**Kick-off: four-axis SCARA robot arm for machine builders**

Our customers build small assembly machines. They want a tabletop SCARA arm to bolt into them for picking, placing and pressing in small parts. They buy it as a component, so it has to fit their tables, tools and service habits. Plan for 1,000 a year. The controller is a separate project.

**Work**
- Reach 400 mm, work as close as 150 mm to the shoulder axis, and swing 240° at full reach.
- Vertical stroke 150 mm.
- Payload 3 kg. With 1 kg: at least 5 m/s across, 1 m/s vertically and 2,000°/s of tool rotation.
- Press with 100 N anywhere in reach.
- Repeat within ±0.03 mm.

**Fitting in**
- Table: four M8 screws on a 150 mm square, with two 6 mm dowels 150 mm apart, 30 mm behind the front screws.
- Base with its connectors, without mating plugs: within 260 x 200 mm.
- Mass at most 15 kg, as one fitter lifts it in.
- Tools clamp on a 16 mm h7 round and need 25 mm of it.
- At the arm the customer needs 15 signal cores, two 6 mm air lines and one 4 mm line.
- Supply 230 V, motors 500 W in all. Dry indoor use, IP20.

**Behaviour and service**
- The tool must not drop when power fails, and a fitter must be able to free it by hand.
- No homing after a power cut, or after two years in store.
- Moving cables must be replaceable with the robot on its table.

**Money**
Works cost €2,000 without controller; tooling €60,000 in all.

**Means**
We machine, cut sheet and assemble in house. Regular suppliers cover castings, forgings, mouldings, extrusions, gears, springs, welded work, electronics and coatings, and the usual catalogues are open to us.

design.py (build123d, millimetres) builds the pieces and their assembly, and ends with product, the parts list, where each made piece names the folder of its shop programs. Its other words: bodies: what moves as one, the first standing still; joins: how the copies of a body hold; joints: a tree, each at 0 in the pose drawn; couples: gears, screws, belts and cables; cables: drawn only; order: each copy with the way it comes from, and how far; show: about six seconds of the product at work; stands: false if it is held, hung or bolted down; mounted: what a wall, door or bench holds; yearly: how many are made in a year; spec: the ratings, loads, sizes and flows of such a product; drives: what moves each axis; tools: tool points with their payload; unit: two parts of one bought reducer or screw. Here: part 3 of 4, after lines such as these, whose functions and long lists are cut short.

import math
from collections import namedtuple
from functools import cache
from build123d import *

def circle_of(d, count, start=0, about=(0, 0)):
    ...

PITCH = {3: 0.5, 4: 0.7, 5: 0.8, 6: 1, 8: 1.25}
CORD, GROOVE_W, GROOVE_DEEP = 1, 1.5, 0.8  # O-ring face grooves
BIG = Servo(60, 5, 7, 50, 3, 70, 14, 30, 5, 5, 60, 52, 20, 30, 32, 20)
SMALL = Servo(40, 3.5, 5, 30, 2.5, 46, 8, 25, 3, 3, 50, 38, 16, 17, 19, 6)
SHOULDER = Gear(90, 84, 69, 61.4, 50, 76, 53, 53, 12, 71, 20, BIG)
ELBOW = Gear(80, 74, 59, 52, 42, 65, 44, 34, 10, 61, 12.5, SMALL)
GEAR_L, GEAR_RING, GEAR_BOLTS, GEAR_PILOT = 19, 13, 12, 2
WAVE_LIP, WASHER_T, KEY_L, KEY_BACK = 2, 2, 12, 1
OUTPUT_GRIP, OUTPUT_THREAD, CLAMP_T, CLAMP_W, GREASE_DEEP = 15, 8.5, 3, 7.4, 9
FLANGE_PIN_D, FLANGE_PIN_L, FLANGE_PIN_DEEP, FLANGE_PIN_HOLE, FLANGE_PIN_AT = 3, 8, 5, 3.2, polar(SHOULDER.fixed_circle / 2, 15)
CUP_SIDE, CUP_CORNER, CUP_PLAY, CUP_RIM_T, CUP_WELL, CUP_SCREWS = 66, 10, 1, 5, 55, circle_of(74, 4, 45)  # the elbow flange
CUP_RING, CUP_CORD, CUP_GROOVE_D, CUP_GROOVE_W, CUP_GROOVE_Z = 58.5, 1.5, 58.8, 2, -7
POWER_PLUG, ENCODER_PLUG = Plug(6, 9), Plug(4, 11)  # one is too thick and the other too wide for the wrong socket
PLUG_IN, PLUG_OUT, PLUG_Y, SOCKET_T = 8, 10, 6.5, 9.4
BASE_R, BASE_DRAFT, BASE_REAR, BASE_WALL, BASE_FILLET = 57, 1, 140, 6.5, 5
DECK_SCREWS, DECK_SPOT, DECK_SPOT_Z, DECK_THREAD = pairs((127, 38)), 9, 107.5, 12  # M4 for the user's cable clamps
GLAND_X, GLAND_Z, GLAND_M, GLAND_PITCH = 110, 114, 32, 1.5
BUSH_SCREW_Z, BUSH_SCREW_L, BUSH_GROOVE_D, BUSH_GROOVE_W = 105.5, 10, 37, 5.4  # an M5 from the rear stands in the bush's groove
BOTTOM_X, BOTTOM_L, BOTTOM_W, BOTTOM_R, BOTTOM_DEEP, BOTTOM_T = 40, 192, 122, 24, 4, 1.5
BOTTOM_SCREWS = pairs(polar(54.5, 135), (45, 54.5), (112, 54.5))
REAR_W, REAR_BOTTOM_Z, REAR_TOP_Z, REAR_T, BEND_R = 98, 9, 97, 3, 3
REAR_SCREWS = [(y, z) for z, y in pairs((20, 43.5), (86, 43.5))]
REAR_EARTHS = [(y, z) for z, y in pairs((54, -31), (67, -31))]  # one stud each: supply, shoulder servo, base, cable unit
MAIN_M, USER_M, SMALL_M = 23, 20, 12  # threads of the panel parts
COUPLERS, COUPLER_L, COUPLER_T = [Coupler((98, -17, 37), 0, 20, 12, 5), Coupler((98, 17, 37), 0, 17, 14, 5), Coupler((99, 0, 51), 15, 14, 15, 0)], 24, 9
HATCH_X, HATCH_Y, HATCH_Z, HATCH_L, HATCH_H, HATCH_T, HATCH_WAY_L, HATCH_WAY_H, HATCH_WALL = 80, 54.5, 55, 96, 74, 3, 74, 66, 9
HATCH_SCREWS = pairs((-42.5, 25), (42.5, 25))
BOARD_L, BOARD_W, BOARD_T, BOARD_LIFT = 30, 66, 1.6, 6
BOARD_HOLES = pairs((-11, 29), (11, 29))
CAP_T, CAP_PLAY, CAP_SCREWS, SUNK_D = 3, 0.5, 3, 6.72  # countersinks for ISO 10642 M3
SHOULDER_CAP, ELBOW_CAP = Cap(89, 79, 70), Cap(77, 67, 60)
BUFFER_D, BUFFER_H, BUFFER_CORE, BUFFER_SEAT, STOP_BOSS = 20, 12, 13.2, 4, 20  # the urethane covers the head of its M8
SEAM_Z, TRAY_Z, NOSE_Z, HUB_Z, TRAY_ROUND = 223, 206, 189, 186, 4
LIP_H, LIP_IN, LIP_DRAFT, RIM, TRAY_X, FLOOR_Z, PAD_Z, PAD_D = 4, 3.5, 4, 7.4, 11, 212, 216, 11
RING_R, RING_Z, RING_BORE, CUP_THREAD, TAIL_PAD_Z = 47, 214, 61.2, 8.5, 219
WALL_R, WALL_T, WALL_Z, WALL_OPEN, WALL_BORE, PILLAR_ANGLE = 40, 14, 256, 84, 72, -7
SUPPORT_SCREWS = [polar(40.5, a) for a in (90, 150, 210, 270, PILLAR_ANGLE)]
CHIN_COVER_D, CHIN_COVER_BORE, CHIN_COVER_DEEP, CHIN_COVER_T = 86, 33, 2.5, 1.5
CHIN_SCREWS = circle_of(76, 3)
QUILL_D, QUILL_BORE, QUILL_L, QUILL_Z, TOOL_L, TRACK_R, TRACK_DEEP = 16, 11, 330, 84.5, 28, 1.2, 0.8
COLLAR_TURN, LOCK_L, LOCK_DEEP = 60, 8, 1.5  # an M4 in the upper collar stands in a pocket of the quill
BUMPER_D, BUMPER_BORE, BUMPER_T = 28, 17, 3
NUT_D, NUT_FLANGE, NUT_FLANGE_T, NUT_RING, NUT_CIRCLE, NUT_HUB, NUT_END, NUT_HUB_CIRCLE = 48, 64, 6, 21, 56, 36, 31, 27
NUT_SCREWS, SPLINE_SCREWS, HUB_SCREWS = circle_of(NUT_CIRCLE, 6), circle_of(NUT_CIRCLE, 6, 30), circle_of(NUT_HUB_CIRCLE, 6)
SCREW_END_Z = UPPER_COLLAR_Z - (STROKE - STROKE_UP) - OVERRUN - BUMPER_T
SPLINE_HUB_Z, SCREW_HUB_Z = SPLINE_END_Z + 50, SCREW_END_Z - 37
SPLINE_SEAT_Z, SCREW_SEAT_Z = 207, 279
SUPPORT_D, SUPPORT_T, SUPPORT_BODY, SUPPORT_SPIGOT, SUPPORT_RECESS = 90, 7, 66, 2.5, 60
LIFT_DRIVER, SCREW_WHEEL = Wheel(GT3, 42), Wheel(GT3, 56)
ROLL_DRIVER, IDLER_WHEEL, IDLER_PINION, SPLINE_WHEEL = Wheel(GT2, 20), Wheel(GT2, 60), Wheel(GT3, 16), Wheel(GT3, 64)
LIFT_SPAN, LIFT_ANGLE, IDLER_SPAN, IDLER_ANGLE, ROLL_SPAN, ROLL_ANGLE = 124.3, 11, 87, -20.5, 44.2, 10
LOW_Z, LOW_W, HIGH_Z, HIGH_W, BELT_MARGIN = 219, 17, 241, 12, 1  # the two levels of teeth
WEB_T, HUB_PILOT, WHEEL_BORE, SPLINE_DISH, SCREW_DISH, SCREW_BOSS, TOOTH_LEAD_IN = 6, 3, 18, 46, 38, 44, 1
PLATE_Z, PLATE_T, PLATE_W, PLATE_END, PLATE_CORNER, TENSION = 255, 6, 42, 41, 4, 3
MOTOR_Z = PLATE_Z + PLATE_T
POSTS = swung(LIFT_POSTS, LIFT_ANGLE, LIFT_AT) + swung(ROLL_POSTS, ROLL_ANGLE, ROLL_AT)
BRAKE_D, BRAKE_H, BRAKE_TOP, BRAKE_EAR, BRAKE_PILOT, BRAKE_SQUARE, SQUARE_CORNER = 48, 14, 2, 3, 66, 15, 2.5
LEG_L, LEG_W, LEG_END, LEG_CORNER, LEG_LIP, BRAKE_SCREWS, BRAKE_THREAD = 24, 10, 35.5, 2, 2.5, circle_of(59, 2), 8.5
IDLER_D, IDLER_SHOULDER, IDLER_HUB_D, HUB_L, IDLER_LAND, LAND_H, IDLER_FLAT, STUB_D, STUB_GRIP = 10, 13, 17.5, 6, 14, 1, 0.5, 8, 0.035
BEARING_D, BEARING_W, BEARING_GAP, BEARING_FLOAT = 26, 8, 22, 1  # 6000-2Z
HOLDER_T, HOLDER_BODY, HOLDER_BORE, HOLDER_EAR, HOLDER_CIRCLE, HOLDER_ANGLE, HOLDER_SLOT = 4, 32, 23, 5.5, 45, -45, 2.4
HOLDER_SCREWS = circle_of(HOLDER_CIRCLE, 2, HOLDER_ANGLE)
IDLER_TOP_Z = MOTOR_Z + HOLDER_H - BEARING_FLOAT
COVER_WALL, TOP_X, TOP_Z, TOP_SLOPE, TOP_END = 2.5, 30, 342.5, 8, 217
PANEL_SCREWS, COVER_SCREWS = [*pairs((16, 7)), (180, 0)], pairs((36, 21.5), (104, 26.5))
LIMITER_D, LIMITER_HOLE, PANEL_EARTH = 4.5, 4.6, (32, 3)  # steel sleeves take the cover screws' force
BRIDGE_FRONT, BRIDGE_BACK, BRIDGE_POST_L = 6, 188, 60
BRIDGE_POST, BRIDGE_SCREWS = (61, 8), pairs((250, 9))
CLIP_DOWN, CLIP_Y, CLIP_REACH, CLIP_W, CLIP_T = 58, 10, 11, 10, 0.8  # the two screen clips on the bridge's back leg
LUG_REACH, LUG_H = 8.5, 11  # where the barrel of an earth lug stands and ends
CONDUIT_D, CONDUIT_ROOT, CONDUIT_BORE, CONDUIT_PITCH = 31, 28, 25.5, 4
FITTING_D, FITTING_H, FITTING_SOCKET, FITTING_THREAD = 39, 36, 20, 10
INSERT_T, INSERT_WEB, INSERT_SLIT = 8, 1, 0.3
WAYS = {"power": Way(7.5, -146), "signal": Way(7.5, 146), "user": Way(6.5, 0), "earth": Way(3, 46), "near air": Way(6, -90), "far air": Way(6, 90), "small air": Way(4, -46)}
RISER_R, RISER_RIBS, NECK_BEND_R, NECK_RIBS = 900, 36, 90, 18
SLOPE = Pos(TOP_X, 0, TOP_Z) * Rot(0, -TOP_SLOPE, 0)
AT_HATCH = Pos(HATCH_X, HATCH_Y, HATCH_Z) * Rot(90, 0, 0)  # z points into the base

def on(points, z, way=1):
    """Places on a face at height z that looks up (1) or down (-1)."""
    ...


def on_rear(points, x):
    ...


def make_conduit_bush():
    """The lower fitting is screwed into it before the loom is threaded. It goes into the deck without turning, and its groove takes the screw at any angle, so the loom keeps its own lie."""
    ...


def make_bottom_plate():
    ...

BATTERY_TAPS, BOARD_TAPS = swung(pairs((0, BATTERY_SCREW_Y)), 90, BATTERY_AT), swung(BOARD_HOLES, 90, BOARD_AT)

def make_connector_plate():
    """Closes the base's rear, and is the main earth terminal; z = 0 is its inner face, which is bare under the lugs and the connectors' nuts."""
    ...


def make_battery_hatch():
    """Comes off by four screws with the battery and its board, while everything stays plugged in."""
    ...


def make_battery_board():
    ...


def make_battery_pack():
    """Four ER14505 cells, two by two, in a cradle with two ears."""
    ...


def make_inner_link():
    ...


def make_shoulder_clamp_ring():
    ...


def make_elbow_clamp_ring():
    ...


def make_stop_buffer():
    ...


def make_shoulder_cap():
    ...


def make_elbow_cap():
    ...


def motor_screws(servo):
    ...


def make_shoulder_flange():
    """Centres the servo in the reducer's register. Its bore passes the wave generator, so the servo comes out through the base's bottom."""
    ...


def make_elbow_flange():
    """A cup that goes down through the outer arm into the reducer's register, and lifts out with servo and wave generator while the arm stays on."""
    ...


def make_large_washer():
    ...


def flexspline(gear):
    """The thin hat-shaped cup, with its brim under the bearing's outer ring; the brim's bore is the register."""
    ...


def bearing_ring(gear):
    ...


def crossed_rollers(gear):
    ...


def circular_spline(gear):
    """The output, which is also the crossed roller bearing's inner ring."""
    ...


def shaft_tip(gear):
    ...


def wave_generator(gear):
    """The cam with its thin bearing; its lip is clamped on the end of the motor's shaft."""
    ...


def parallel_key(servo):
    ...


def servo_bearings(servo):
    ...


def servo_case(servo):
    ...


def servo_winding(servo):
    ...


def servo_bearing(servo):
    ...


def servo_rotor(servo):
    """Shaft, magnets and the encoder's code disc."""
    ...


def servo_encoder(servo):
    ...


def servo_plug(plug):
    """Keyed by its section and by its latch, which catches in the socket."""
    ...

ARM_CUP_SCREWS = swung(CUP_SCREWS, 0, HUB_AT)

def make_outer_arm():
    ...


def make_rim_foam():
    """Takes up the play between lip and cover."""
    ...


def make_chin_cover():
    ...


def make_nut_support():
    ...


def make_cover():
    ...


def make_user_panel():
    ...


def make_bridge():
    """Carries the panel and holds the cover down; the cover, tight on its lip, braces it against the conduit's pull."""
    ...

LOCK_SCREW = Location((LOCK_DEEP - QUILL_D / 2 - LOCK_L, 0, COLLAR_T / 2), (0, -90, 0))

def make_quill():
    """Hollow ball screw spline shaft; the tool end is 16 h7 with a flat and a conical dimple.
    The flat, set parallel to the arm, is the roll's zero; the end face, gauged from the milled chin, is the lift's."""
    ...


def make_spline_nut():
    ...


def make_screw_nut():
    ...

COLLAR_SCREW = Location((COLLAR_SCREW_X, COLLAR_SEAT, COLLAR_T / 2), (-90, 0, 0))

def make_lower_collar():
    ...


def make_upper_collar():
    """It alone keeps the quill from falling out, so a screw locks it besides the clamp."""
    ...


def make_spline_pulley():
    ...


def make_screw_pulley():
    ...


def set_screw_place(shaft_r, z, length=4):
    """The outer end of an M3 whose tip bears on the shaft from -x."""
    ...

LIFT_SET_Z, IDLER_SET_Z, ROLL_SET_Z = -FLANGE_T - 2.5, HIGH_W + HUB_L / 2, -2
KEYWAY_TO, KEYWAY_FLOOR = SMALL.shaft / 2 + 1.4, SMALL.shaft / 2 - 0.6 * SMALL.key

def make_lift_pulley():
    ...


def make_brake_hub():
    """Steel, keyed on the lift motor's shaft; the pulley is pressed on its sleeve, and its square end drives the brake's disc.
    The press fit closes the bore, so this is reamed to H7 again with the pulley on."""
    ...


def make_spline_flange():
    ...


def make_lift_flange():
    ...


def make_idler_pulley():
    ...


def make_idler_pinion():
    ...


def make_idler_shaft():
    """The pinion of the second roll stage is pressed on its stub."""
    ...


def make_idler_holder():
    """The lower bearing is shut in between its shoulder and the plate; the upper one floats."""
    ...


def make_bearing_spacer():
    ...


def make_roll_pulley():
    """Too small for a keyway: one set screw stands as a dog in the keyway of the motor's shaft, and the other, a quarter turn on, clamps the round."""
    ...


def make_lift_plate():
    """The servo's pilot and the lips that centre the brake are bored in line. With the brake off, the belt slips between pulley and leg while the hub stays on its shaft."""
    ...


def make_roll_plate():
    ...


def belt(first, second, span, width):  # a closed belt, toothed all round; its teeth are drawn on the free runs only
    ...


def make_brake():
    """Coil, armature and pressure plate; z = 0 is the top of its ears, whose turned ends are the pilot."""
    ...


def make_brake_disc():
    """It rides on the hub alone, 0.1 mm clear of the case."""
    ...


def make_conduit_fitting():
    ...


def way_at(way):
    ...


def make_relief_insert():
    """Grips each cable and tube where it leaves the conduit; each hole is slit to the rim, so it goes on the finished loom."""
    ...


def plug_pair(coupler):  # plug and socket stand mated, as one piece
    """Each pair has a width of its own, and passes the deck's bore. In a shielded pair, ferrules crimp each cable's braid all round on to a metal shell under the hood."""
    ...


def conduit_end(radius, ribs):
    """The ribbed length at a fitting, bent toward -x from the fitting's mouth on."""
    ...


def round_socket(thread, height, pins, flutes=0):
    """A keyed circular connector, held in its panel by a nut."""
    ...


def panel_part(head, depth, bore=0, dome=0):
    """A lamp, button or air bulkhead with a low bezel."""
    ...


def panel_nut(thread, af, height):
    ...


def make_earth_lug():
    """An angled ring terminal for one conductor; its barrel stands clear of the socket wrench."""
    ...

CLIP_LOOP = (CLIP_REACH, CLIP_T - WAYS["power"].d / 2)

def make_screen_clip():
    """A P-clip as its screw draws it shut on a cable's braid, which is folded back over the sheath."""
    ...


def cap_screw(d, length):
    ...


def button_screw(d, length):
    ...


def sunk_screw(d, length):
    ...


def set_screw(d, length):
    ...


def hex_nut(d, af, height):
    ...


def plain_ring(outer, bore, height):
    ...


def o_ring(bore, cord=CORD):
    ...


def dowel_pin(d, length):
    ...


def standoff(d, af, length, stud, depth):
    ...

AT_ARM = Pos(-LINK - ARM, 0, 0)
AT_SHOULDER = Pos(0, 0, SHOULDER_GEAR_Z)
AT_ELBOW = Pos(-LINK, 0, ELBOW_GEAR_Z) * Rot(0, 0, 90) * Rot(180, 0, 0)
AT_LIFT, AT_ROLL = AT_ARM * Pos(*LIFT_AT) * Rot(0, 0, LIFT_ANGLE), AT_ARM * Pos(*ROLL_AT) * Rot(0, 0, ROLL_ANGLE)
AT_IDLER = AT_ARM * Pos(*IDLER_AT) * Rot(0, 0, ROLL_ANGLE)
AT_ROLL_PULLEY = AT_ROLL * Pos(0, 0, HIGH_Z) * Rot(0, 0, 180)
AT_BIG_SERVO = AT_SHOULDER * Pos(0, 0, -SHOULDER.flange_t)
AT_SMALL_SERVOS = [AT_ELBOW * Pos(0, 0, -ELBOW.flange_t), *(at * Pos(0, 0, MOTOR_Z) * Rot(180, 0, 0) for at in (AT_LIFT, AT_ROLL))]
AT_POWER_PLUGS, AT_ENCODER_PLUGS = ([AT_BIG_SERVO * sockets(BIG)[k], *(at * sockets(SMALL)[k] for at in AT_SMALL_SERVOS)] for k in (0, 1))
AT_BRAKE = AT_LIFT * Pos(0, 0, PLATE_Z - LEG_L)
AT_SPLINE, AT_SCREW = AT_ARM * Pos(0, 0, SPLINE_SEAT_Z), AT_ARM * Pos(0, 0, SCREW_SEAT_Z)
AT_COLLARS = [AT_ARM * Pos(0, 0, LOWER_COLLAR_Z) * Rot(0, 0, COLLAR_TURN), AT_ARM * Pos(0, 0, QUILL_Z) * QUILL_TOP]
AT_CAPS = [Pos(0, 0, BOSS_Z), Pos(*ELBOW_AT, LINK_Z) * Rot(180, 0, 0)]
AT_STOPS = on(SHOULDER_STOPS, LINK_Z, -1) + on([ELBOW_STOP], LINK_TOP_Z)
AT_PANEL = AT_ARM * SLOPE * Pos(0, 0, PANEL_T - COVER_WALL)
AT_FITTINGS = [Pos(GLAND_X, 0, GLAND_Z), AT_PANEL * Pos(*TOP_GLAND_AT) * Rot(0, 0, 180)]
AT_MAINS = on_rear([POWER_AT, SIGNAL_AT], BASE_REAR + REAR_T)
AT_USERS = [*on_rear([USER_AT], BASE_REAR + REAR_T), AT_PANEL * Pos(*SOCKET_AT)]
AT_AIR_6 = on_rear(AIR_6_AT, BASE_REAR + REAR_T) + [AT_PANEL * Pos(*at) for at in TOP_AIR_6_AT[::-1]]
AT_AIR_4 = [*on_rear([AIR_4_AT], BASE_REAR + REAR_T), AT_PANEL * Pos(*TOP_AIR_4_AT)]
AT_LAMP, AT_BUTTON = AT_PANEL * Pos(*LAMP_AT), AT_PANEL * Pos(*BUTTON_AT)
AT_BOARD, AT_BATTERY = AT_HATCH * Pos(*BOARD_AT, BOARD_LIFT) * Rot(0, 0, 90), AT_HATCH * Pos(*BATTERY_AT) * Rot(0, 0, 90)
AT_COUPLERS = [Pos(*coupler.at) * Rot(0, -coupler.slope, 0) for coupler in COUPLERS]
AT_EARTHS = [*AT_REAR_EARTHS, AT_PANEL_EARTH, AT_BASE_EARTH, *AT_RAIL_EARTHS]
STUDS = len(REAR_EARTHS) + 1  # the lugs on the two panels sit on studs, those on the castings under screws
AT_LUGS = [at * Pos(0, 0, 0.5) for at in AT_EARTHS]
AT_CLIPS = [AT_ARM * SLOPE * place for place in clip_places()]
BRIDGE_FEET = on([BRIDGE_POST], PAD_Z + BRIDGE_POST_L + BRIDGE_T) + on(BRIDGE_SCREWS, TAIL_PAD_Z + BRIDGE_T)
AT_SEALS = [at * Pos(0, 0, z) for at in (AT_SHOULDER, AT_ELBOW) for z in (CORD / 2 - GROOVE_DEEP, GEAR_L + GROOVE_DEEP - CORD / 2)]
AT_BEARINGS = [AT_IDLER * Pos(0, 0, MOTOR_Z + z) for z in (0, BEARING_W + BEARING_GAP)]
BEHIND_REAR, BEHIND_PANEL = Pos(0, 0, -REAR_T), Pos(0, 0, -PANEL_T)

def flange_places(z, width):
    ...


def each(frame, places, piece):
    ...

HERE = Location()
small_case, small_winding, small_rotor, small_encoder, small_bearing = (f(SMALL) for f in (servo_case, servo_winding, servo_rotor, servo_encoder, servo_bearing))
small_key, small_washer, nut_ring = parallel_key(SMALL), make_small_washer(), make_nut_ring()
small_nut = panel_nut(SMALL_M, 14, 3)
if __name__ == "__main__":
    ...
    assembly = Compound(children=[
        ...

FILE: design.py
        Pos(0, 0, BOTTOM_DEEP - BOTTOM_T) * make_bottom_plate(),  # Bottom plate-1
        Location(Plane.YZ.offset(BASE_REAR)) * make_connector_plate(),  # Connector plate-1
        AT_HATCH * make_battery_hatch(),  # Battery hatch-1
        AT_BOARD * make_battery_board(),  # Battery board-1
        AT_BATTERY * make_battery_pack(),  # Battery pack-1
        AT_MAINS[0] * round_socket(MAIN_M, 18, 17),  # Power connector-1
        AT_MAINS[1] * round_socket(MAIN_M, 18, 19),  # Signal connector-1
        AT_COUPLERS[0] * plug_pair(COUPLERS[0]),  # Power plug pair-1
        AT_COUPLERS[1] * plug_pair(COUPLERS[1]),  # Signal plug pair-1
        AT_COUPLERS[2] * plug_pair(COUPLERS[2]),  # User plug pair-1
        AT_BIG_SERVO * servo_case(BIG),  # Shoulder motor-1
        AT_BIG_SERVO * servo_winding(BIG),  # Shoulder stator-1
        AT_BIG_SERVO * servo_rotor(BIG),  # Shoulder rotor-1
        AT_BIG_SERVO * servo_encoder(BIG),  # Shoulder encoder-1
        *each(AT_BIG_SERVO, [Pos(0, 0, z) for z in servo_bearings(BIG)], servo_bearing(BIG)),  # Shoulder motor bearing
        AT_BIG_SERVO * parallel_key(BIG),  # Large key-1
        AT_SHOULDER * make_shoulder_flange(),  # Shoulder flange-1
        AT_BIG_SERVO * Pos(*FLANGE_PIN_AT, -FLANGE_PIN_L / 2) * dowel_pin(FLANGE_PIN_D, FLANGE_PIN_L),  # Flange pin-1
        AT_SHOULDER * flexspline(SHOULDER),  # Shoulder flexspline-1
        AT_SHOULDER * bearing_ring(SHOULDER),  # Shoulder bearing ring-1
        AT_SHOULDER * crossed_rollers(SHOULDER),  # Shoulder crossed rollers-1
        AT_SHOULDER * circular_spline(SHOULDER),  # Shoulder circular spline-1
        AT_SHOULDER * wave_generator(SHOULDER),  # Shoulder wave generator-1
        AT_SHOULDER * Pos(0, 0, shaft_tip(SHOULDER) + WAVE_LIP) * make_large_washer(),  # Large washer-1
        AT_SEALS[0] * o_ring(SHOULDER.brim_ring),  # Shoulder brim seal-1
        AT_BIG_SERVO * Pos(0, 0, GROOVE_DEEP - CORD / 2) * o_ring(SHOULDER.motor_ring),  # Shoulder motor seal-1
        AT_SEALS[1] * o_ring(SHOULDER.output_ring),  # Shoulder output seal-1
        HERE * make_inner_link(),  # Inner link-1
        AT_SHOULDER * Pos(0, 0, GEAR_L + OUTPUT_GRIP) * make_shoulder_clamp_ring(),  # Shoulder clamp ring-1
        AT_ELBOW * Pos(0, 0, GEAR_L + OUTPUT_GRIP) * make_elbow_clamp_ring(),  # Elbow clamp ring-1
        AT_CAPS[0] * make_shoulder_cap(),  # Shoulder cap-1
        AT_CAPS[1] * make_elbow_cap(),  # Elbow cap-1
        *each(HERE, AT_STOPS, make_stop_buffer()),  # Stop buffer
        *each(HERE, AT_STOPS, plain_ring(BUFFER_CORE, 8.2, BUFFER_SEAT)),  # Stop sleeve
        AT_ARM * make_outer_arm(),  # Outer arm-1
        AT_ARM * make_rim_foam(),  # Rim foam-1
        *[at * small_case for at in AT_SMALL_SERVOS],  # Arm motor
        *[at * small_winding for at in AT_SMALL_SERVOS],  # Arm stator
        *[at * small_rotor for at in AT_SMALL_SERVOS],  # Arm rotor
        *[at * small_encoder for at in AT_SMALL_SERVOS],  # Arm encoder
        *[at * Pos(0, 0, z) * small_bearing for at in AT_SMALL_SERVOS for z in servo_bearings(SMALL)],  # Arm motor bearing
        *[at * small_key for at in AT_SMALL_SERVOS[:2]],  # Small key
        *each(HERE, AT_POWER_PLUGS, servo_plug(POWER_PLUG)),  # Motor plug
        *each(HERE, AT_ENCODER_PLUGS, servo_plug(ENCODER_PLUG)),  # Encoder plug
        AT_ELBOW * make_elbow_flange(),  # Elbow flange-1
        AT_ELBOW * Pos(0, 0, CUP_GROOVE_Z + CUP_GROOVE_W / 2) * o_ring(CUP_RING, CUP_CORD),  # Elbow flange seal-1
        AT_ELBOW * flexspline(ELBOW),  # Elbow flexspline-1
        AT_ELBOW * bearing_ring(ELBOW),  # Elbow bearing ring-1
        AT_ELBOW * crossed_rollers(ELBOW),  # Elbow crossed rollers-1
        AT_ELBOW * circular_spline(ELBOW),  # Elbow circular spline-1
        AT_ELBOW * wave_generator(ELBOW),  # Elbow wave generator-1
        AT_ELBOW * Pos(0, 0, shaft_tip(ELBOW) + WAVE_LIP) * small_washer,  # Small washer-1
        AT_SEALS[2] * o_ring(ELBOW.brim_ring),  # Elbow brim seal-1
        AT_SMALL_SERVOS[0] * Pos(0, 0, GROOVE_DEEP - CORD / 2) * o_ring(ELBOW.motor_ring),  # Elbow motor seal-1
        AT_SEALS[3] * o_ring(ELBOW.output_ring),  # Elbow output seal-1
        AT_ARM * Pos(0, 0, QUILL_Z) * make_quill(),  # Quill-1
        AT_SPLINE * Rot(0, 0, 30) * nut_ring,  # Nut ring-1
        AT_SCREW * nut_ring,  # Nut ring-2
        AT_SPLINE * make_spline_nut(),  # Spline nut-1
        AT_SCREW * make_screw_nut(),  # Screw nut-1
        AT_ARM * Pos(0, 0, SCREW_END_Z) * plain_ring(BUMPER_D, BUMPER_BORE, BUMPER_T),  # Quill bumper-1
        AT_COLLARS[0] * make_lower_collar(),  # Lower collar-1
        AT_COLLARS[1] * make_upper_collar(),  # Upper collar-1
        AT_ARM * Pos(0, 0, WALL_Z) * make_nut_support(),  # Nut support-1
        AT_ARM * Pos(0, 0, NOSE_Z + CHIN_COVER_DEEP - CHIN_COVER_T) * make_chin_cover(),  # Chin cover-1
        AT_ARM * Pos(0, 0, LOW_Z) * make_spline_pulley(),  # Spline pulley-1
        *each(AT_ARM, flange_places(LOW_Z, LOW_W), make_spline_flange()),  # Spline flange
        AT_ARM * Pos(0, 0, HIGH_Z) * make_screw_pulley(),  # Screw pulley-1
        AT_LIFT * Pos(0, 0, PLATE_Z) * make_lift_plate(),  # Lift plate-1
        AT_LIFT * Pos(0, 0, HIGH_Z) * make_brake_hub(),  # Brake hub-1
        AT_LIFT * Pos(0, 0, HIGH_Z) * make_lift_pulley(),  # Lift pulley-1
        *each(AT_LIFT, flange_places(HIGH_Z, HIGH_W), make_lift_flange()),  # Lift flange
        AT_BRAKE * make_brake(),  # Brake-1
        AT_BRAKE * make_brake_disc(),  # Brake disc-1
        AT_ROLL * Pos(0, 0, PLATE_Z) * make_roll_plate(),  # Roll plate-1
        AT_ROLL_PULLEY * make_roll_pulley(),  # Roll pulley-1
        AT_IDLER * Pos(0, 0, MOTOR_Z) * make_idler_holder(),  # Idler holder-1
        AT_IDLER * Pos(0, 0, LOW_Z) * make_idler_shaft(),  # Idler shaft-1
        AT_IDLER * Pos(0, 0, LOW_Z) * make_idler_pinion(),  # Idler pinion-1
        AT_IDLER * Pos(0, 0, HIGH_Z) * make_idler_pulley(),  # Idler pulley-1
        AT_BEARINGS[0] * Pos(0, 0, BEARING_W) * make_bearing_spacer(),  # Bearing spacer-1
        AT_IDLER * Pos(0, 0, IDLER_TOP_Z) * small_washer,  # Small washer-2
        *each(HERE, AT_BEARINGS, plain_ring(15.1, IDLER_D, BEARING_W)),  # Idler inner ring
        *each(HERE, AT_BEARINGS, plain_ring(BEARING_D, 15.7, BEARING_W)),  # Idler outer ring
        AT_ARM * Pos(0, 0, HIGH_Z + BELT_MARGIN) * Rot(0, 0, LIFT_ANGLE) * belt(SCREW_WHEEL, LIFT_DRIVER, LIFT_SPAN, HIGH_W),  # Lift belt-1
        AT_IDLER * Pos(0, 0, HIGH_Z + BELT_MARGIN) * belt(IDLER_WHEEL, ROLL_DRIVER, ROLL_SPAN, HIGH_W),  # First roll belt-1
        AT_ARM * Pos(0, 0, LOW_Z + BELT_MARGIN) * Rot(0, 0, IDLER_ANGLE) * belt(SPLINE_WHEEL, IDLER_PINION, IDLER_SPAN, LOW_W),  # Second roll belt-1
        *each(AT_ARM, on([BRIDGE_POST], PAD_Z), standoff(4, 8, BRIDGE_POST_L, 8, 9)),  # Bridge post
        AT_ARM * SLOPE * make_bridge(),  # Bridge-1
        AT_ARM * make_cover(),  # Cover-1
        AT_PANEL * BEHIND_PANEL * make_user_panel(),  # User panel-1
        *each(HERE, AT_FITTINGS, make_conduit_fitting()),  # Conduit fitting
        AT_FITTINGS[0] * make_conduit_bush(),  # Conduit bush-1
        Location((GLAND_X + BUSH_GROOVE_D / 2 + BUSH_SCREW_L, 0, BUSH_SCREW_Z), (0, 90, 0)) * set_screw(5, BUSH_SCREW_L),  # Bush screw-1
        *each(HERE, [AT_FITTINGS[0], AT_FITTINGS[1] * Pos(0, 0, -INSERT_T) * Rot(180, 0, 0)], make_relief_insert()),  # Relief insert
        AT_FITTINGS[0] * Pos(0, 0, FITTING_H) * conduit_end(RISER_R, RISER_RIBS),  # Conduit riser-1
        AT_FITTINGS[1] * Pos(0, 0, FITTING_H) * conduit_end(NECK_BEND_R, NECK_RIBS),  # Conduit neck-1
        AT_FITTINGS[1] * BEHIND_PANEL * panel_nut(GLAND_M, 38, 6),  # Conduit locknut-1
        *each(HERE, AT_USERS, round_socket(USER_M, 11, 15, 12)),  # User socket
        *each(HERE, AT_AIR_6, panel_part(2.5, 14, 6)),  # Air bulkhead 6
        *each(HERE, AT_AIR_4, panel_part(2.5, 14, 4)),  # Air bulkhead 4
        AT_LAMP * panel_part(1.5, 14, dome=1),  # Lamp-1
        AT_BUTTON * panel_part(2, 14),  # Brake button-1
        *each(HERE, [at * BEHIND_REAR for at in AT_MAINS], panel_nut(MAIN_M, 27, 3)),  # Connector nut
        *each(HERE, [AT_USERS[0] * BEHIND_REAR, AT_USERS[1] * BEHIND_PANEL], panel_nut(USER_M, 23, 3)),  # Socket nut
        *[at * BEHIND_REAR * Rot(0, 0, 30) * small_nut for at in (*AT_AIR_6[:2], AT_AIR_4[0])],  # Panel nut
        *[at * BEHIND_PANEL * small_nut for at in (*AT_AIR_6[2:], AT_AIR_4[1], AT_LAMP, AT_BUTTON)],  # Panel nut
        *each(HERE, AT_EARTHS, plain_ring(8, 4.3, 0.5)),  # Serrated washer
        *each(HERE, AT_LUGS, make_earth_lug()),  # Earth lug
        *each(HERE, AT_CLIPS, make_screen_clip()),  # Screen clip
        *[at * Pos(0, 0, 2 * CLIP_T) * button_screw(4, 6) for at in AT_CLIPS],  # Clip screw

        *each(AT_BOARD, on(BOARD_HOLES, -BOARD_LIFT), standoff(3, 5, BOARD_LIFT, 3, 5)),  # Board standoff
        *each(HERE, on(BOTTOM_SCREWS, BOTTOM_DEEP - BOTTOM_T, -1), button_screw(3, 8)),  # Cover screw
        *each(AT_ARM, on(CHIN_SCREWS, NOSE_Z + CHIN_COVER_DEEP - CHIN_COVER_T, -1), button_screw(3, 8)),  # Cover screw
        *each(AT_HATCH, on(HATCH_SCREWS, -HATCH_T, -1), button_screw(3, 8)),  # Cover screw
        *each(HERE, on(DECK_SCREWS, DECK_SPOT_Z), button_screw(4, 8)),  # Deck screw
        *each(AT_PANEL, on(PANEL_SCREWS, 0), button_screw(3, 6)),  # Top screw
        *each(AT_ARM * SLOPE, on(COVER_SCREWS, 0.5), button_screw(3, 6)),  # Top screw
        *each(AT_ARM * SLOPE, on(COVER_SCREWS, 0), plain_ring(7, 3.2, 0.5)),  # Top washer
        *each(AT_ARM * SLOPE, on(COVER_SCREWS, -COVER_WALL), plain_ring(LIMITER_D, 3.2, COVER_WALL)),  # Cover sleeve
        *each(HERE, on_rear(REAR_SCREWS, BASE_REAR + REAR_T), button_screw(4, 10)),  # Rear screw
        *each(AT_BOARD, on(BOARD_HOLES, BOARD_T), button_screw(3, 5)),  # Battery screw
        *each(AT_HATCH, on(BATTERY_TAPS, 2), button_screw(3, 5)),  # Battery screw
        *[at * Pos(0, 0, 0.8) * cap_screw(4, 8) for at in AT_LUGS[STUDS:]],  # Earth screw
        *each(HERE, [*on_rear(REAR_EARTHS, BASE_REAR + REAR_T), AT_PANEL * Pos(*PANEL_EARTH)], button_screw(4, 8)),  # Earth stud
        *[at * Pos(0, 0, 0.8) * hex_nut(4, 7, 3.2) for at in AT_LUGS[:STUDS]],  # Earth nut
        *each(AT_BIG_SERVO, on(motor_screws(BIG), -BIG.flange, -1), cap_screw(4, 14)),  # Shoulder motor screw
        *each(AT_SMALL_SERVOS[0], on(motor_screws(SMALL), -SMALL.flange, -1), cap_screw(4, 10)),  # Short screw
        *each(AT_ARM, on(POSTS, MOTOR_Z + 0.8), cap_screw(4, 14)),  # Plate screw
        *[at * place * cap_screw(4, 12) for at in AT_SMALL_SERVOS[1:] for place in on(motor_screws(SMALL), -SMALL.flange - 0.9, -1)],  # Mount screw
        *each(AT_ARM, on(ARM_CUP_SCREWS, RING_Z + CUP_RIM_T), cap_screw(4, 12)),  # Mount screw
        *[at * place * plain_ring(7.6, 4.1, 0.9) for at in AT_SMALL_SERVOS[1:] for place in on(motor_screws(SMALL), -SMALL.flange, -1)],  # Lock washer
        *each(AT_ARM, [foot * Pos(0, 0, 0.8) for foot in BRIDGE_FEET], cap_screw(4, 10)),  # Short screw
        *each(AT_ARM, on(POSTS, MOTOR_Z) + BRIDGE_FEET, plain_ring(9, 4.3, 0.8)),  # Plate washer
        *each(AT_SHOULDER, on(circle_of(SHOULDER.fixed_circle, GEAR_BOLTS), GEAR_RING), cap_screw(3, 35)),  # Shoulder reducer screw
        *each(AT_ELBOW, on(circle_of(ELBOW.fixed_circle, GEAR_BOLTS), GEAR_RING), cap_screw(3, 20)),  # Elbow reducer screw
        *each(AT_BRAKE, on(BRAKE_SCREWS, -BRAKE_EAR, -1), cap_screw(3, 10)),  # Brake screw
        *each(AT_SHOULDER, on(circle_of(SHOULDER.output_circle, GEAR_BOLTS), GEAR_L + OUTPUT_GRIP + CLAMP_T), cap_screw(3, 25)),  # Output screw
        *each(AT_ELBOW, on(circle_of(ELBOW.output_circle, GEAR_BOLTS), GEAR_L + OUTPUT_GRIP + CLAMP_T), cap_screw(3, 25)),  # Output screw
        AT_SHOULDER * Pos(0, 0, shaft_tip(SHOULDER) + WAVE_LIP + WASHER_T) * cap_screw(5, 12),  # Large shaft screw-1
        AT_ELBOW * Pos(0, 0, shaft_tip(ELBOW) + WAVE_LIP + WASHER_T) * cap_screw(3, 10),  # Shaft screw-1
        AT_IDLER * Pos(0, 0, IDLER_TOP_Z + WASHER_T) * cap_screw(3, 10),  # Shaft screw-2
        *[at * COLLAR_SCREW * cap_screw(3, 10) for at in AT_COLLARS],  # Collar screw
        AT_COLLARS[1] * LOCK_SCREW * set_screw(4, LOCK_L),  # Lock screw-1
        *[at * place * sunk_screw(3, 8) for at, cap in zip(AT_CAPS, (SHOULDER_CAP, ELBOW_CAP)) for place in on(circle_of(cap.circle, CAP_SCREWS), 0)],  # Cap screw
        *[at * Pos(0, 0, BUFFER_SEAT) * cap_screw(8, 20) for at in AT_STOPS],  # Stop bolt
        *each(AT_SPLINE, on(SPLINE_SCREWS, NUT_FLANGE_T), cap_screw(4, 14)),  # Nut screw
        *each(AT_SCREW, on(NUT_SCREWS, NUT_FLANGE_T), cap_screw(4, 14)),  # Nut screw
        *each(AT_ARM, on(SUPPORT_SCREWS, WALL_Z + SUPPORT_T), cap_screw(4, 14)),  # Nut screw
        *each(AT_ARM, on(HUB_SCREWS, SPLINE_HUB_Z + WEB_T) + on(HUB_SCREWS, SCREW_HUB_Z - WEB_T, -1), cap_screw(3, 12)),  # Pulley screw
        *each(AT_IDLER, on(HOLDER_SCREWS, MOTOR_Z + HOLDER_T + 0.8), cap_screw(4, 10)),  # Holder screw
        *each(AT_IDLER, on(HOLDER_SCREWS, MOTOR_Z + HOLDER_T), plain_ring(9, 4.3, 0.8)),  # Holder washer
        AT_ROLL_PULLEY * set_screw_place(KEYWAY_FLOOR, ROLL_SET_Z, 5) * set_screw(3, 5),  # Keyway screw-1
        AT_LIFT * Rot(0, 0, 90) * set_screw_place(SMALL.shaft / 2, HIGH_Z + LIFT_SET_Z) * set_screw(3, 4),  # Set screw-1
        AT_IDLER * set_screw_place(IDLER_D / 2 - IDLER_FLAT, HIGH_Z + IDLER_SET_Z) * set_screw(3, 4),  # Set screw-2
        AT_ROLL_PULLEY * Rot(0, 0, 90) * set_screw_place(SMALL.shaft / 2, ROLL_SET_Z) * set_screw(3, 4),  # Set screw-3
    ])


# ---------------------------------------------------------------- Pieces, wiring and order of assembly
def n(name, first, last=None):
    """The copies of a piece from first to last."""
    return [f"{name}-{k}" for k in range(first, (last or first) + 1)]


def one(*names):
    return [f"{name}-1" for name in names]


def made(name, material, finish):
    return {name: {"folder": name.lower().replace(" ", "_"), "material": material, "finish": finish}}


def bought(name, what, material, finish, grams, threads=()):
    return {name: {"bought": what, "material": material, "finish": finish, "grams": grams, **({"threads": list(threads)} if threads else {})}}


def thread(male, d, z0, z1, at=(0, 0), pitch=None):
    return {"male": male, "d": d, "pitch": pitch or PITCH[d], "from": [*at, z0], "to": [*at, z1]}


def servo_pieces(name, servo, what, grams):
    return {
        **bought(f"{name} motor", what, "aluminium", "black paint", grams[0]),
        **bought(f"{name} stator", what, "copper", "copper", grams[1]),
        **bought(f"{name} rotor", what, "steel", "steel", grams[2], [thread(False, servo.tap, servo.shaft_l, servo.shaft_l - 2 * servo.tap - 1.5)]),
        **bought(f"{name} encoder", what, "PBT-GF30", "dark grey plastic", grams[3]),
        **bought(f"{name} motor bearing", what, "steel", "steel", grams[4]),
    }


def gear_pieces(name, gear, what, grams):
    return {
        **bought(f"{name} flexspline", what, "steel", "steel", grams[0]),
        **bought(f"{name} bearing ring", what, "steel", "blackened steel", grams[1]),
        **bought(f"{name} crossed rollers", what, "steel", "chrome", grams[2]),
        **bought(f"{name} circular spline", what, "steel", "blackened steel", grams[3], [thread(False, 3, GEAR_L, GEAR_L - OUTPUT_THREAD, at) for at in circle_of(gear.output_circle, GEAR_BOLTS)]),
        **bought(f"{name} wave generator", what, "steel", "steel", grams[4]),
        f"{name} brim seal": {"bought": f"ORING {gear.brim_ring}x{CORD}", "material": "rubber NBR"},
        f"{name} motor seal": {"bought": f"ORING {gear.motor_ring}x{CORD}", "material": "rubber NBR"},
        f"{name} output seal": {"bought": f"ORING {gear.output_ring}x{CORD}", "material": "rubber NBR"},
    }


def hub_threads(z):
    return [thread(False, 3, z, z - math.copysign(7.5, z), at) for at in HUB_SCREWS]


def panel_thread(size):
    return [thread(True, size, 0, -8, pitch=1)]


def post_threads(d, length, stud, depth):
    return [thread(True, d, 0, -stud), thread(False, d, length, length - depth)]


BLACK, WHITE, ALU, ZINC = "#1e2022 paint", "#f4f4f4 plastic", "aluminium", "zinc steel"
CAST, BAR, SHEET = "aluminium A356", "aluminium 6061-T6", "steel DC01"
SPLINE_UNIT = "ball screw spline BNS1616, hollow shaft 330 long, both nuts with support bearings"
BRAKE_UNIT = "spring-applied brake 24 V 7 W 0.32 N m with square hub bore and two blocking diodes"
BUFFER_UNIT = "urethane buffer 20 x 12, bonded on a steel seat for an M8 cap screw"
FITTING_UNIT = "swivel conduit fitting M32x1.5 with slit multi-hole strain relief insert"
SHELL = "metal shell with a screen ferrule at each end"
SCREWS = {
    "Cover screw": "ISO7380 M3x8", "Rear screw": "ISO7380 M4x10", "Deck screw": "ISO7380 M4x8", "Battery screw": "ISO7380 M3x5", "Top screw": "ISO7380 M3x6", "Cap screw": "ISO10642 M3x8",
    "Shoulder motor screw": "ISO4762 M4x14", "Short screw": "ISO4762 M4x10", "Mount screw": "ISO4762 M4x12", "Plate screw": "ISO4762 M4x14", "Nut screw": "ISO4762 M4x14",
    "Earth screw": "ISO4762 M4x8", "Earth stud": "ISO7380 M4x8", "Earth nut": "ISO4032 M4", "Top washer": "ISO7089 M3", "Keyway screw": "ISO4026 M3x5",
    "Clip screw": "ISO7380 M4x6", "Bush screw": "ISO4026 M5x10",
    "Shoulder reducer screw": "ISO4762 M3x35", "Elbow reducer screw": "ISO4762 M3x20", "Output screw": "ISO4762 M3x25", "Pulley screw": "ISO4762 M3x12", "Brake screw": "ISO4762 M3x10",
    "Shaft screw": "ISO4762 M3x10", "Collar screw": "ISO4762 M3x10", "Holder screw": "ISO4762 M4x10", "Large shaft screw": "ISO4762 M5x12", "Stop bolt": "ISO4762 M8x20",
    "Set screw": "ISO4026 M3x4", "Lock screw": "ISO4026 M4x8", "Flange pin": "ISO2338 3x8", "Plate washer": "ISO7089 M4", "Holder washer": "ISO7089 M4",
    "Idler inner ring": "BEARING 6000", "Idler outer ring": "BEARING 6000",
}
PIECES = {
    **made("Base", CAST, BLACK), **made("Inner link", CAST, BLACK), **made("Outer arm", CAST, BLACK), **made("Cover", "ABS V0", WHITE),
    **made("Shoulder cap", "aluminium 5052-H32", BLACK), **made("Elbow cap", "aluminium 5052-H32", BLACK),
    **made("Bottom plate", SHEET, ZINC), **made("Battery hatch", SHEET, "blackened steel"), **made("Connector plate", SHEET, BLACK), **made("Chin cover", SHEET, BLACK),
    **made("User panel", "aluminium 5052-H32", "#55585c paint"), **made("Bridge", SHEET, ZINC), **made("Lift plate", BAR, ALU), **made("Roll plate", "aluminium 5052-H32", ALU),
    **made("Shoulder clamp ring", "structural steel S355", "blackened steel"), **made("Elbow clamp ring", "structural steel S355", "blackened steel"),
    **made("Shoulder flange", BAR, ALU), **made("Elbow flange", BAR, ALU), **made("Nut support", BAR, ALU), **made("Idler holder", BAR, ALU), **made("Conduit bush", BAR, BLACK),
    **made("Spline pulley", BAR, ALU), **made("Screw pulley", BAR, ALU), **made("Lift pulley", BAR, ALU), **made("Idler pulley", BAR, ALU),
    **made("Idler pinion", "aluminium 7075-T6", ALU), **made("Spline flange", BAR, ALU), **made("Lift flange", BAR, ALU),
    **made("Idler shaft", "steel C45", "steel"), **made("Brake hub", "steel C45", "steel"), **made("Bearing spacer", "free-cutting steel 11SMnPb30", "steel"),
    **made("Large washer", "free-cutting steel 11SMnPb30", "steel"), **made("Small washer", "free-cutting steel 11SMnPb30", "steel"),
    **made("Lower collar", "stainless steel 303", "stainless steel"), **made("Upper collar", "stainless steel 303", "stainless steel"),
    **made("Battery board", "FR4", "green plastic"),
    **servo_pieces("Shoulder", BIG, "AC servo motor 230 V 200 W 0.64 N m, 60 flange, shaft oil seal, 17-bit absolute encoder", (330, 340, 220, 60, 20)),
    **servo_pieces("Arm", SMALL, "AC servo motor 230 V 100 W 0.32 N m, 40 flange, shaft oil seal, 17-bit absolute encoder", (120, 170, 90, 35, 8)),
    **gear_pieces("Shoulder", SHOULDER, "flat strain wave reducer size 20, 50:1, with crossed roller bearing", (60, 180, 20, 180, 80)),
    **gear_pieces("Elbow", ELBOW, "flat strain wave reducer size 17, 50:1, with crossed roller bearing", (50, 155, 17, 145, 53)),
    **bought("Quill", SPLINE_UNIT, "steel", "steel", 260),
    **bought("Nut ring", SPLINE_UNIT, "steel", "steel", 150),
    **bought("Spline nut", SPLINE_UNIT, "steel", "steel", 230, hub_threads(SPLINE_HUB_Z - SPLINE_SEAT_Z)),
    **bought("Screw nut", SPLINE_UNIT, "steel", "steel", 230, hub_threads(SCREW_HUB_Z - SCREW_SEAT_Z)),
    **bought("Brake", BRAKE_UNIT, "steel", "blackened steel", 130), **bought("Brake disc", BRAKE_UNIT, "phenolic laminate", "brown plastic", 8),
    **bought("Roll pulley", "timing pulley 2GT 20 teeth, bore 8, flanged", "aluminium", ALU, 6,
             [{"male": False, "d": 3, "pitch": PITCH[3], "from": [8 * x, 8 * y, ROLL_SET_Z], "to": [x * SMALL.shaft / 2, y * SMALL.shaft / 2, ROLL_SET_Z]} for x, y in ((-1, 0), (0, -1))]),
    **bought("Lift belt", "timing belt 3GT-396, 10 wide", "rubber CR", "black rubber", 10),
    **bought("First roll belt", "timing belt 2GT-172, 10 wide", "rubber CR", "black rubber", 3),
    **bought("Second roll belt", "timing belt 3GT-300, 15 wide", "rubber CR", "black rubber", 11),
    **bought("Large key", "parallel key DIN 6885 A 5x5x12", "steel", "steel", 2), **bought("Small key", "parallel key DIN 6885 A 3x3x12", "steel", "steel", 1),
    **bought("Stop buffer", BUFFER_UNIT, "TPU", "dark grey rubber", 2.5), **bought("Stop sleeve", BUFFER_UNIT, "steel", ZINC, 2.6),
    **bought("Quill bumper", "self-adhesive urethane washer 28 x 17 x 3", "TPU", "dark grey rubber", 1.4),
    **bought("Rim foam", "self-adhesive EPDM foam tape 3 x 1.5", "foam", "black rubber", 0.6),
    **bought("Cover sleeve", "spacer sleeve for M3, 4.5 x 2.5", "steel", ZINC, 0.2),
    "Elbow flange seal": {"bought": f"ORING {CUP_RING}x{CUP_CORD}", "material": "rubber NBR"},
    **bought("Lock washer", "spring lock washer DIN 127 B 4", "steel", ZINC, 0.2), **bought("Serrated washer", "serrated lock washer DIN 6798 A 4.3", "steel", ZINC, 0.1),
    **bought("Bridge post", "hex standoff M4x60, steel, male-female", "steel", ZINC, 25, post_threads(4, BRIDGE_POST_L, 8, 9)),
    **bought("Board standoff", "hex standoff M3x6, brass, male-female", "brass", "brass", 1, post_threads(3, BOARD_LIFT, 3, 5)),
    **bought("Battery pack", "lithium battery pack 3.6 V, 4 x ER14505 2.4 Ah, with protection diodes", "PP", "#3a5fa8 plastic", 85),
    **bought("Power connector", "circular connector M23, 17 poles, 250 V 9 A, shielded", "zinc", "chrome", 60, panel_thread(MAIN_M)),
    **bought("Signal connector", "circular connector M23, 19 poles, shielded", "zinc", "chrome", 60, panel_thread(MAIN_M)),
    **bought("User socket", "circular connector M20, 15 poles, 30 V 1 A", "zinc", "stainless steel", 30, panel_thread(USER_M)),
    **bought("Air bulkhead 6", "push-in bulkhead for 6 mm tube", "brass", "stainless steel", 10, panel_thread(SMALL_M)),
    **bought("Air bulkhead 4", "push-in bulkhead for 4 mm tube", "brass", "stainless steel", 10, panel_thread(SMALL_M)),
    **bought("Lamp", "panel LED lamp 24 V 20 mA", "PC", "#b8b4a8 plastic", 5, panel_thread(SMALL_M)),
    **bought("Brake button", "flush push button 24 V 2 A, momentary", "stainless steel", "stainless steel", 8, panel_thread(SMALL_M)),
    **bought("Connector nut", "panel nut M23x1", "brass", "chrome", 5, [thread(False, MAIN_M, 0, -3, pitch=1)]),
    **bought("Socket nut", "panel nut M20x1", "brass", "chrome", 4, [thread(False, USER_M, 0, -3, pitch=1)]),
    **bought("Panel nut", "panel nut M12x1", "brass", "chrome", 1.4, [thread(False, SMALL_M, 0, -3, pitch=1)]),
    **bought("Motor plug", "latching servo power plug, 4 poles, 250 V 10 A", "PA6", "black plastic", 4),
    **bought("Encoder plug", "latching encoder plug, 7 poles, 30 V 1 A", "PA6", "white plastic", 3),
    **bought("Power plug pair", f"shielded latching in-line plug and socket, {COUPLERS[0].poles} poles, 250 V 5 A, {SHELL}", "PA6", "black plastic", 14),
    **bought("Signal plug pair", f"shielded latching in-line plug and socket, {COUPLERS[1].poles} poles, 30 V 1 A, {SHELL}", "PA6", "white plastic", 11),
    **bought("User plug pair", f"latching in-line plug and socket, {COUPLERS[2].poles} poles, 30 V 1 A", "PA6", "grey plastic", 4),
    **bought("Earth lug", "angled ring terminal M4, for one conductor of 0.5 to 1.5 mm2", "copper", "tin", 1),
    **bought("Screen clip", "EMC screen clamp, P-clip for a 7.5 mm braid, M4", "copper", "tin", 3),
    **bought("Conduit fitting", FITTING_UNIT, "PA6", "#18191a plastic", 26, [thread(True, GLAND_M, 0, -FITTING_THREAD, pitch=GLAND_PITCH)]),
    **bought("Relief insert", FITTING_UNIT, "TPE", "black rubber", 2.5),
    **bought("Conduit locknut", "locknut M32x1.5", "PA6", "#18191a plastic", 4, [thread(False, GLAND_M, 0, -6, pitch=GLAND_PITCH)]),
    **bought("Conduit riser", "corrugated conduit PA6 31 mm, its end at the base", "PA6", "#18191a plastic", 20),
    **bought("Conduit neck", "corrugated conduit PA6 31 mm, its end at the arm", "PA6", "#18191a plastic", 12),
    **{name: {"bought": size} for name, size in SCREWS.items()},
}
for name in ("Stop bolt", "Cap screw", "Rear screw", "Deck screw", "Cover screw", "Top screw", "Elbow reducer screw"):
    PIECES[name]["finish"] = "blackened steel"


def motor(k):
    """The fixed parts of 100 W servo k: 1 elbow, 2 lift, 3 roll."""
    return n("Arm motor", k) + n("Arm stator", k) + n("Arm encoder", k) + n("Arm motor bearing", 2 * k - 1, 2 * k)


def held(gear):
    return one(f"{gear} flexspline", f"{gear} bearing ring", f"{gear} crossed rollers")


BODIES = {
    "base": one("Base"),
    "shoulder rotor": one("Shoulder rotor", "Large key", "Shoulder wave generator", "Large washer", "Large shaft screw"),
    "link": one("Inner link", "Shoulder circular spline", "Elbow circular spline", "Shoulder output seal", "Elbow output seal", "Shoulder clamp ring", "Elbow clamp ring", "Shoulder cap", "Elbow cap")
    + n("Output screw", 1, 24) + n("Cap screw", 1, 6) + n("Stop bolt", 1, 3) + n("Stop buffer", 1, 3) + n("Stop sleeve", 1, 3),
    "arm": one("Outer arm", "Rim foam", "Elbow flange", "Elbow flange seal", "Elbow brim seal", "Elbow motor seal", "Nut support", "Chin cover", "Lift plate", "Roll plate", "Brake", "Idler holder",
               "Lift belt", "First roll belt", "Second roll belt", "Bridge post", "Bridge", "Cover", "User panel", "Conduit neck", "Conduit locknut", "Lamp", "Brake button")
    + held("Elbow") + motor(1) + motor(2) + motor(3) + n("Motor plug", 2, 4) + n("Encoder plug", 2, 4) + n("Nut ring", 1, 2) + n("Idler outer ring", 1, 2)
    + n("Conduit fitting", 2) + n("Relief insert", 2) + n("User socket", 2) + n("Socket nut", 2) + n("Air bulkhead 6", 3, 4) + n("Air bulkhead 4", 2) + n("Panel nut", 4, 8)
    + n("Earth lug", 5) + n("Earth lug", 7, 11) + n("Serrated washer", 5) + n("Serrated washer", 7, 11) + n("Earth screw", 2, 6) + n("Earth stud", 5) + n("Earth nut", 5) + n("Screen clip", 1, 2) + n("Clip screw", 1, 2)
    + n("Top screw", 1, 7) + n("Top washer", 1, 4) + n("Cover sleeve", 1, 4) + n("Lock washer", 1, 4) + n("Cover screw", 7, 9) + n("Short screw", 1, 5) + n("Mount screw", 1, 8) + n("Plate screw", 1, 8)
    + n("Plate washer", 1, 11) + n("Elbow reducer screw", 1, 12) + n("Brake screw", 1, 2) + n("Nut screw", 1, 17) + n("Holder screw", 1, 2) + n("Holder washer", 1, 2),
    "elbow rotor": one("Arm rotor", "Small key", "Elbow wave generator", "Small washer", "Shaft screw"),
    "spline nut": one("Spline nut", "Spline pulley") + n("Spline flange", 1, 2) + n("Pulley screw", 1, 6),
    "quill": one("Quill", "Lower collar", "Upper collar", "Lock screw") + n("Collar screw", 1, 2),
    "screw nut": one("Screw nut", "Screw pulley", "Quill bumper") + n("Pulley screw", 7, 12),
    "lift rotor": one("Brake hub", "Lift pulley", "Brake disc", "Set screw") + n("Arm rotor", 2) + n("Small key", 2) + n("Lift flange", 1, 2),
    "idler": one("Idler shaft", "Idler pinion", "Idler pulley", "Bearing spacer") + n("Idler inner ring", 1, 2) + n("Small washer", 2) + n("Shaft screw", 2) + n("Set screw", 2),
    "roll rotor": one("Roll pulley", "Keyway screw") + n("Set screw", 3) + n("Arm rotor", 3),
}


def hinge(name, fixed, moving, place, z, limit=None):
    return {"name": name, "type": "hinge", "on": fixed, "moves": moving, "at": [place.position.X, place.position.Y, z], "axis": [0, 0, 1], **({"range": [-limit, limit]} if limit else {})}


def aim(place, *way):
    """A direction of a place, in the robot's frame."""
    return [round(v, 4) for v in (place * Pos(*way)).position - place.position]


def via(body, place, at=(0, 0, 0), way=(0, 0, 1)):
    return [body, [round(v, 2) for v in (place * Pos(*at)).position], aim(place, *way)]


def conduit_mouth(fitting, radius, ribs):
    return fitting * Pos(-radius, 0, FITTING_H) * Rot(0, -math.degrees(ribs * CONDUIT_PITCH / radius), 0) * Pos(radius, 0, 0)


TURNED_BACK = Rot(180, 0, 0)
ARCH = [  # stations along the conduit; z points along it and x out of the arch
    ("base", AT_FITTINGS[0] * Pos(0, 0, -FITTING_THREAD)),
    ("base", AT_FITTINGS[0] * Pos(0, 0, FITTING_H)),
    ("base", conduit_mouth(AT_FITTINGS[0], RISER_R, RISER_RIBS)),
    ("link", Pos(-62, 0, 507) * Rot(0, -69, 0)),
    ("arm", conduit_mouth(AT_FITTINGS[1], NECK_BEND_R, NECK_RIBS) * TURNED_BACK),
    ("arm", AT_FITTINGS[1] * Pos(0, 0, FITTING_H) * TURNED_BACK),
    ("arm", AT_FITTINGS[1] * Pos(0, 0, -FITTING_THREAD) * TURNED_BACK),
]
WORLD, INWARD, AHEAD = Location(), (0, 0, -1), (-1, 0, 0)
UP, DOWN, BACK, FAR, NORMAL = [0, 0, 1], [0, 0, -1], [1, 0, 0], [0, 1, 0], aim(SLOPE, 0, 0, 1)


def lead(d, finish, *through):
    return {"d": d, "finish": finish, "through": list(through)}


def stations(body, frame, *points):
    """Stations of a lead in one frame, each a place and a heading."""
    return [via(body, frame, *point) for point in points]


def tail(place, x=0, y=0):
    """The inner end of a part of the connector plate."""
    return via("base", place, (x, y, -14), INWARD)


def coupler_end(k, end, y=0, z=0):
    """The end of a plug pair toward the plate (1) or toward the conduit (-1)."""
    return via("base", AT_COUPLERS[k], (end * (COUPLER_L / 2 + COUPLERS[k].ferrule), y, z), AHEAD)


def trunk(name, finish, start, turn_at, radius, across, *end):
    """A cable or tube of the cable unit. Its loop in the base, round (x, z) and through the three y of across, lets the connector plate come out 80 mm;
    then it runs through its own way in the conduit."""
    (x, z), (low, middle, high), way = turn_at, across, WAYS[name]
    drift = (high - low) / (math.pi * radius)
    loop = in_base(((x, low, z - radius), AHEAD), ((x - radius, middle, z), (0, drift, 1)), ((x, high, z + radius), (1, drift / 2, 0)))
    return lead(way.d, finish, start, *loop, *(via(body, place, (*way_at(way), 0)) for body, place in ARCH), *end)


def split_at(name, x=0, y=0):
    """Where the sheath and the screen of a cable end under its clip, and its cores part into sleeves."""
    return clipped(name, -CLIP_W / 2 - 2, x, y)


def clipped(name, height, x=0, y=0):
    """A station of the power or the signal cable in its screen clip."""
    k = ("power", "signal").index(name)
    return via("arm", AT_CLIPS[k] * Pos(CLIP_LOOP[0], 0, CLIP_LOOP[1]) * Rot(0, 0, 180 * (1 - k)), (y, height, x), (0, -1, 0))


def into(place, body="arm"):
    return via(body, place, (0, 0, PLUG_OUT), INWARD)


def under(place, x=0):
    """The inner end of a part of the user panel."""
    return via("arm", place, (x, 0, -14))


def lug(k, way=-1):
    """The barrel of earth lug k, which its one conductor enters (-1) or leaves (1)."""
    return via("arm" if f"Earth lug-{k}" in BODIES["arm"] else "base", AT_LUGS[k - 1], (LUG_REACH, 0, LUG_H), (0, 0, way))


def in_base(*points):
    return stations("base", WORLD, *points)


def in_arm(*points):
    return stations("arm", AT_ARM, *points)


def shoulder_lead(finish, start, plug):
    """It lies in a loop on the bottom plate, for the same slack as the cable unit's."""
    y = plug.position.Y
    return lead(4, finish, start, *in_base(((94, 2.5 * y, 9), (-1, -y / 30, 0)), ((36, y, 9), AHEAD), ((23, y, 22), UP), ((36, y, 35), BACK), ((57, y, 56), UP), ((57, y, 66), UP)), into(plug, "base"))


def battery_lead(outlet, *end):
    """Its slack lets the hatch come 50 mm off the base."""
    return lead(1.5, "red rubber", via("base", AT_BOARD, (*outlet, BOARD_T)), via("base", AT_BOARD, (outlet[0] + 5, outlet[1], 20), (1, 0, 1.5)), *end)


POWER, SIGNAL, EARTH, AIR = "#d9701a rubber", "#3c8a4a rubber", "#c9c93a rubber", "#3f7fd0 plastic"
# Supply rails, all from the controller's cabinet, which has the mains switch, the fuses and the stop circuit, except the last:
#   motor power, 3 x 230 V from one drive each, 12 poles of the power connector: shoulder 1.6 A, elbow, lift and roll 1.1 A; the drives limit the peak to 2.6, 2.1, 3.3 and 1.6 A
#   24 V 0.4 A brake output, 2 poles of the power connector: the lift's brake, 0.3 A, through one of its diodes; the stop circuit cuts the drives and this output
#   24 V 0.4 A release supply, 1 pole of the power connector, which the stop circuit leaves on and a battery in the cabinet backs: through the brake button and the brake's other diode to its coil
#   24 V 0.1 A through the signal connector: the lamp
#   5 V 0.6 A with four serial pairs, through the signal connector: the four encoders
#   protective earth, the 16th pole of the power connector: to the connector plate, and from its studs to the shoulder servo, the base and the cable unit; that core ends on
#     the outer arm's rail, which feeds the three servos there and the user panel. Each conductor has its own lug on its own stud or screw, so that one comes off without the others;
#     the bottom plate and the hatch are zinc plated and screwed on bare milled faces
#   3.6 V 0.2 mA from the battery pack through the battery board's fuse and diode: one branch to the shoulder's encoder plug, three to the signal plug pair
# The cable unit is made and tested on the bench, and changed as one: user panel, conduit, fittings, loom and plugs. In the base it parts at three plug pairs, its own lug, three push-in fittings
#   and the bush's screw; in the arm at the servos' plugs, the brake's plug, the rail's lugs and the two screen clips.
#   power cable 12 x 0.25 mm2 ETFE, screened: nine phases, brake output, release supply, return; signal cable 7 x 2 x 0.14 mm2, screened: three serial pairs, 5 V, battery, lamp;
#   user cable 15 x 0.14 mm2; earth 1.5 mm2; air tubes 6, 6 and 4
# Screens: power and signal cable are each earthed all round at both ends. In the arm a clip presses the braid on the bridge; in the base the braid goes through the shell of its plug pair
#   to the shell of its M23 connector, which sits on the bare back of the connector plate, as do the screens of the shoulder's two leads. A screen carries no protective earth.
# Each lead holds its out and return cores; the brake joins its own by a small in-line plug, which isn't drawn
CABLES = [
    lead(CONDUIT_D, "#18191a plastic", *(via(body, place) for body, place in ARCH[2:5])),
    # From the connector plate
    shoulder_lead(POWER, tail(AT_MAINS[0], 5, 0), AT_POWER_PLUGS[0]),
    shoulder_lead(SIGNAL, tail(AT_MAINS[1], 5, 0), AT_ENCODER_PLUGS[0]),
    lead(5, POWER, tail(AT_MAINS[0], -4, 4), coupler_end(0, 1)),
    lead(5, SIGNAL, tail(AT_MAINS[1], -4, -4), coupler_end(1, 1)),
    lead(5, "grey rubber", tail(AT_USERS[0]), coupler_end(2, 1)),
    lead(3, EARTH, tail(AT_MAINS[0], -2, -6), *in_base(((118, -25, 44), (0, 0.3, 1))), lug(1)),
    lead(2, EARTH, via("base", AT_POWER_PLUGS[0], (0, -3.5, PLUG_OUT)), *in_base(((59, -21, 53), DOWN), ((73, 4, 16), (1, 1.4, 0)), ((101, 29, 14), (1, 0.6, 0.6)), ((112, 31, 38), (0, -0.3, 1))), lug(2)),
    lead(3, EARTH, lug(3, 1), *in_base(((114, -29, 51), (0, -0.4, -1)), ((99, -42, 12), AHEAD), ((83, -42, 31), UP)), lug(6)),
    # Through the conduit
    trunk("power", POWER, coupler_end(0, -1), (80, 59.5), 22.5, (-17, -14, -7.5), clipped("power", CLIP_W / 2), split_at("power")),
    trunk("signal", SIGNAL, coupler_end(1, -1), (80, 59.5), 22.5, (17, 14, 7.5), clipped("signal", CLIP_W / 2), split_at("signal")),
    trunk("user", "grey rubber", coupler_end(2, -1), (61, 57), 20, (0, 0, 0), *stations("arm", AT_PANEL, ((123, 0, -31), AHEAD), ((103, 0, -24), (-1, 0, 0.6))), via("arm", AT_USERS[1], (USER_M / 2 - 1.5, 0, -12), (-1, 0, 0.5))),
    trunk("near air", AIR, tail(AT_AIR_6[0]), (80, 61), 19, (-27, -24, -15), via("arm", AT_PANEL, (134, -9, -31), AHEAD), under(AT_AIR_6[2])),
    trunk("far air", AIR, tail(AT_AIR_6[1]), (83, 60), 18, (8, 12, 17), via("arm", AT_PANEL, (134, 10, -31), AHEAD), under(AT_AIR_6[3])),
    trunk("small air", AIR, tail(AT_AIR_4[0]), (96, 73), 13, (-18, -20, -19), *stations("arm", AT_PANEL, ((123, -15, -28), (-1, -0.1, -0.2)), ((114, -15, -29), AHEAD)), under(AT_AIR_4[1])),
    trunk("earth", EARTH, lug(4, 1), (98, 72), 14, (24, 23, 22), *in_arm(((181, -1, 330), (0.3, -0.5, -1)), ((203, -32, 259), (0.2, -0.2, -1))), lug(10)),
    # Under the cover
    lead(4, POWER, split_at("power", 1, 1), *in_arm(((211, 2, 282), (-0.3, 1, 0)), ((199, 28, 265), DOWN)), into(AT_POWER_PLUGS[1])),
    lead(4, POWER, split_at("power", -1, 1), *in_arm(((195, -9, 281), (-1, 0.5, 0.1)), ((156, 30, 309), (-1, 0.4, 0))), into(AT_POWER_PLUGS[2])),
    lead(4, POWER, split_at("power", -1, -1), *in_arm(((207, -22, 277), AHEAD), ((163, -16, 315), (-1, 0.3, 0))), into(AT_POWER_PLUGS[3])),
    lead(4, SIGNAL, split_at("signal", 1, 1), into(AT_ENCODER_PLUGS[1])),
    lead(4, SIGNAL, split_at("signal", -1, 1), *in_arm(((208, 22, 284), AHEAD), ((162, 22, 311), AHEAD)), into(AT_ENCODER_PLUGS[2])),
    lead(4, SIGNAL, split_at("signal", -1, -1), *in_arm(((209, 13, 285), (-1, -0.4, 0.1)), ((160, -16, 310), (-1, -0.8, 0))), into(AT_ENCODER_PLUGS[3])),
    lead(2, EARTH, via("arm", AT_POWER_PLUGS[1], (2.5, 0, PLUG_OUT)), *in_arm(((202, 9, 282), (0.5, -1, 0)), ((218, -28, 262), (0.1, -0.4, -1))), lug(11)),
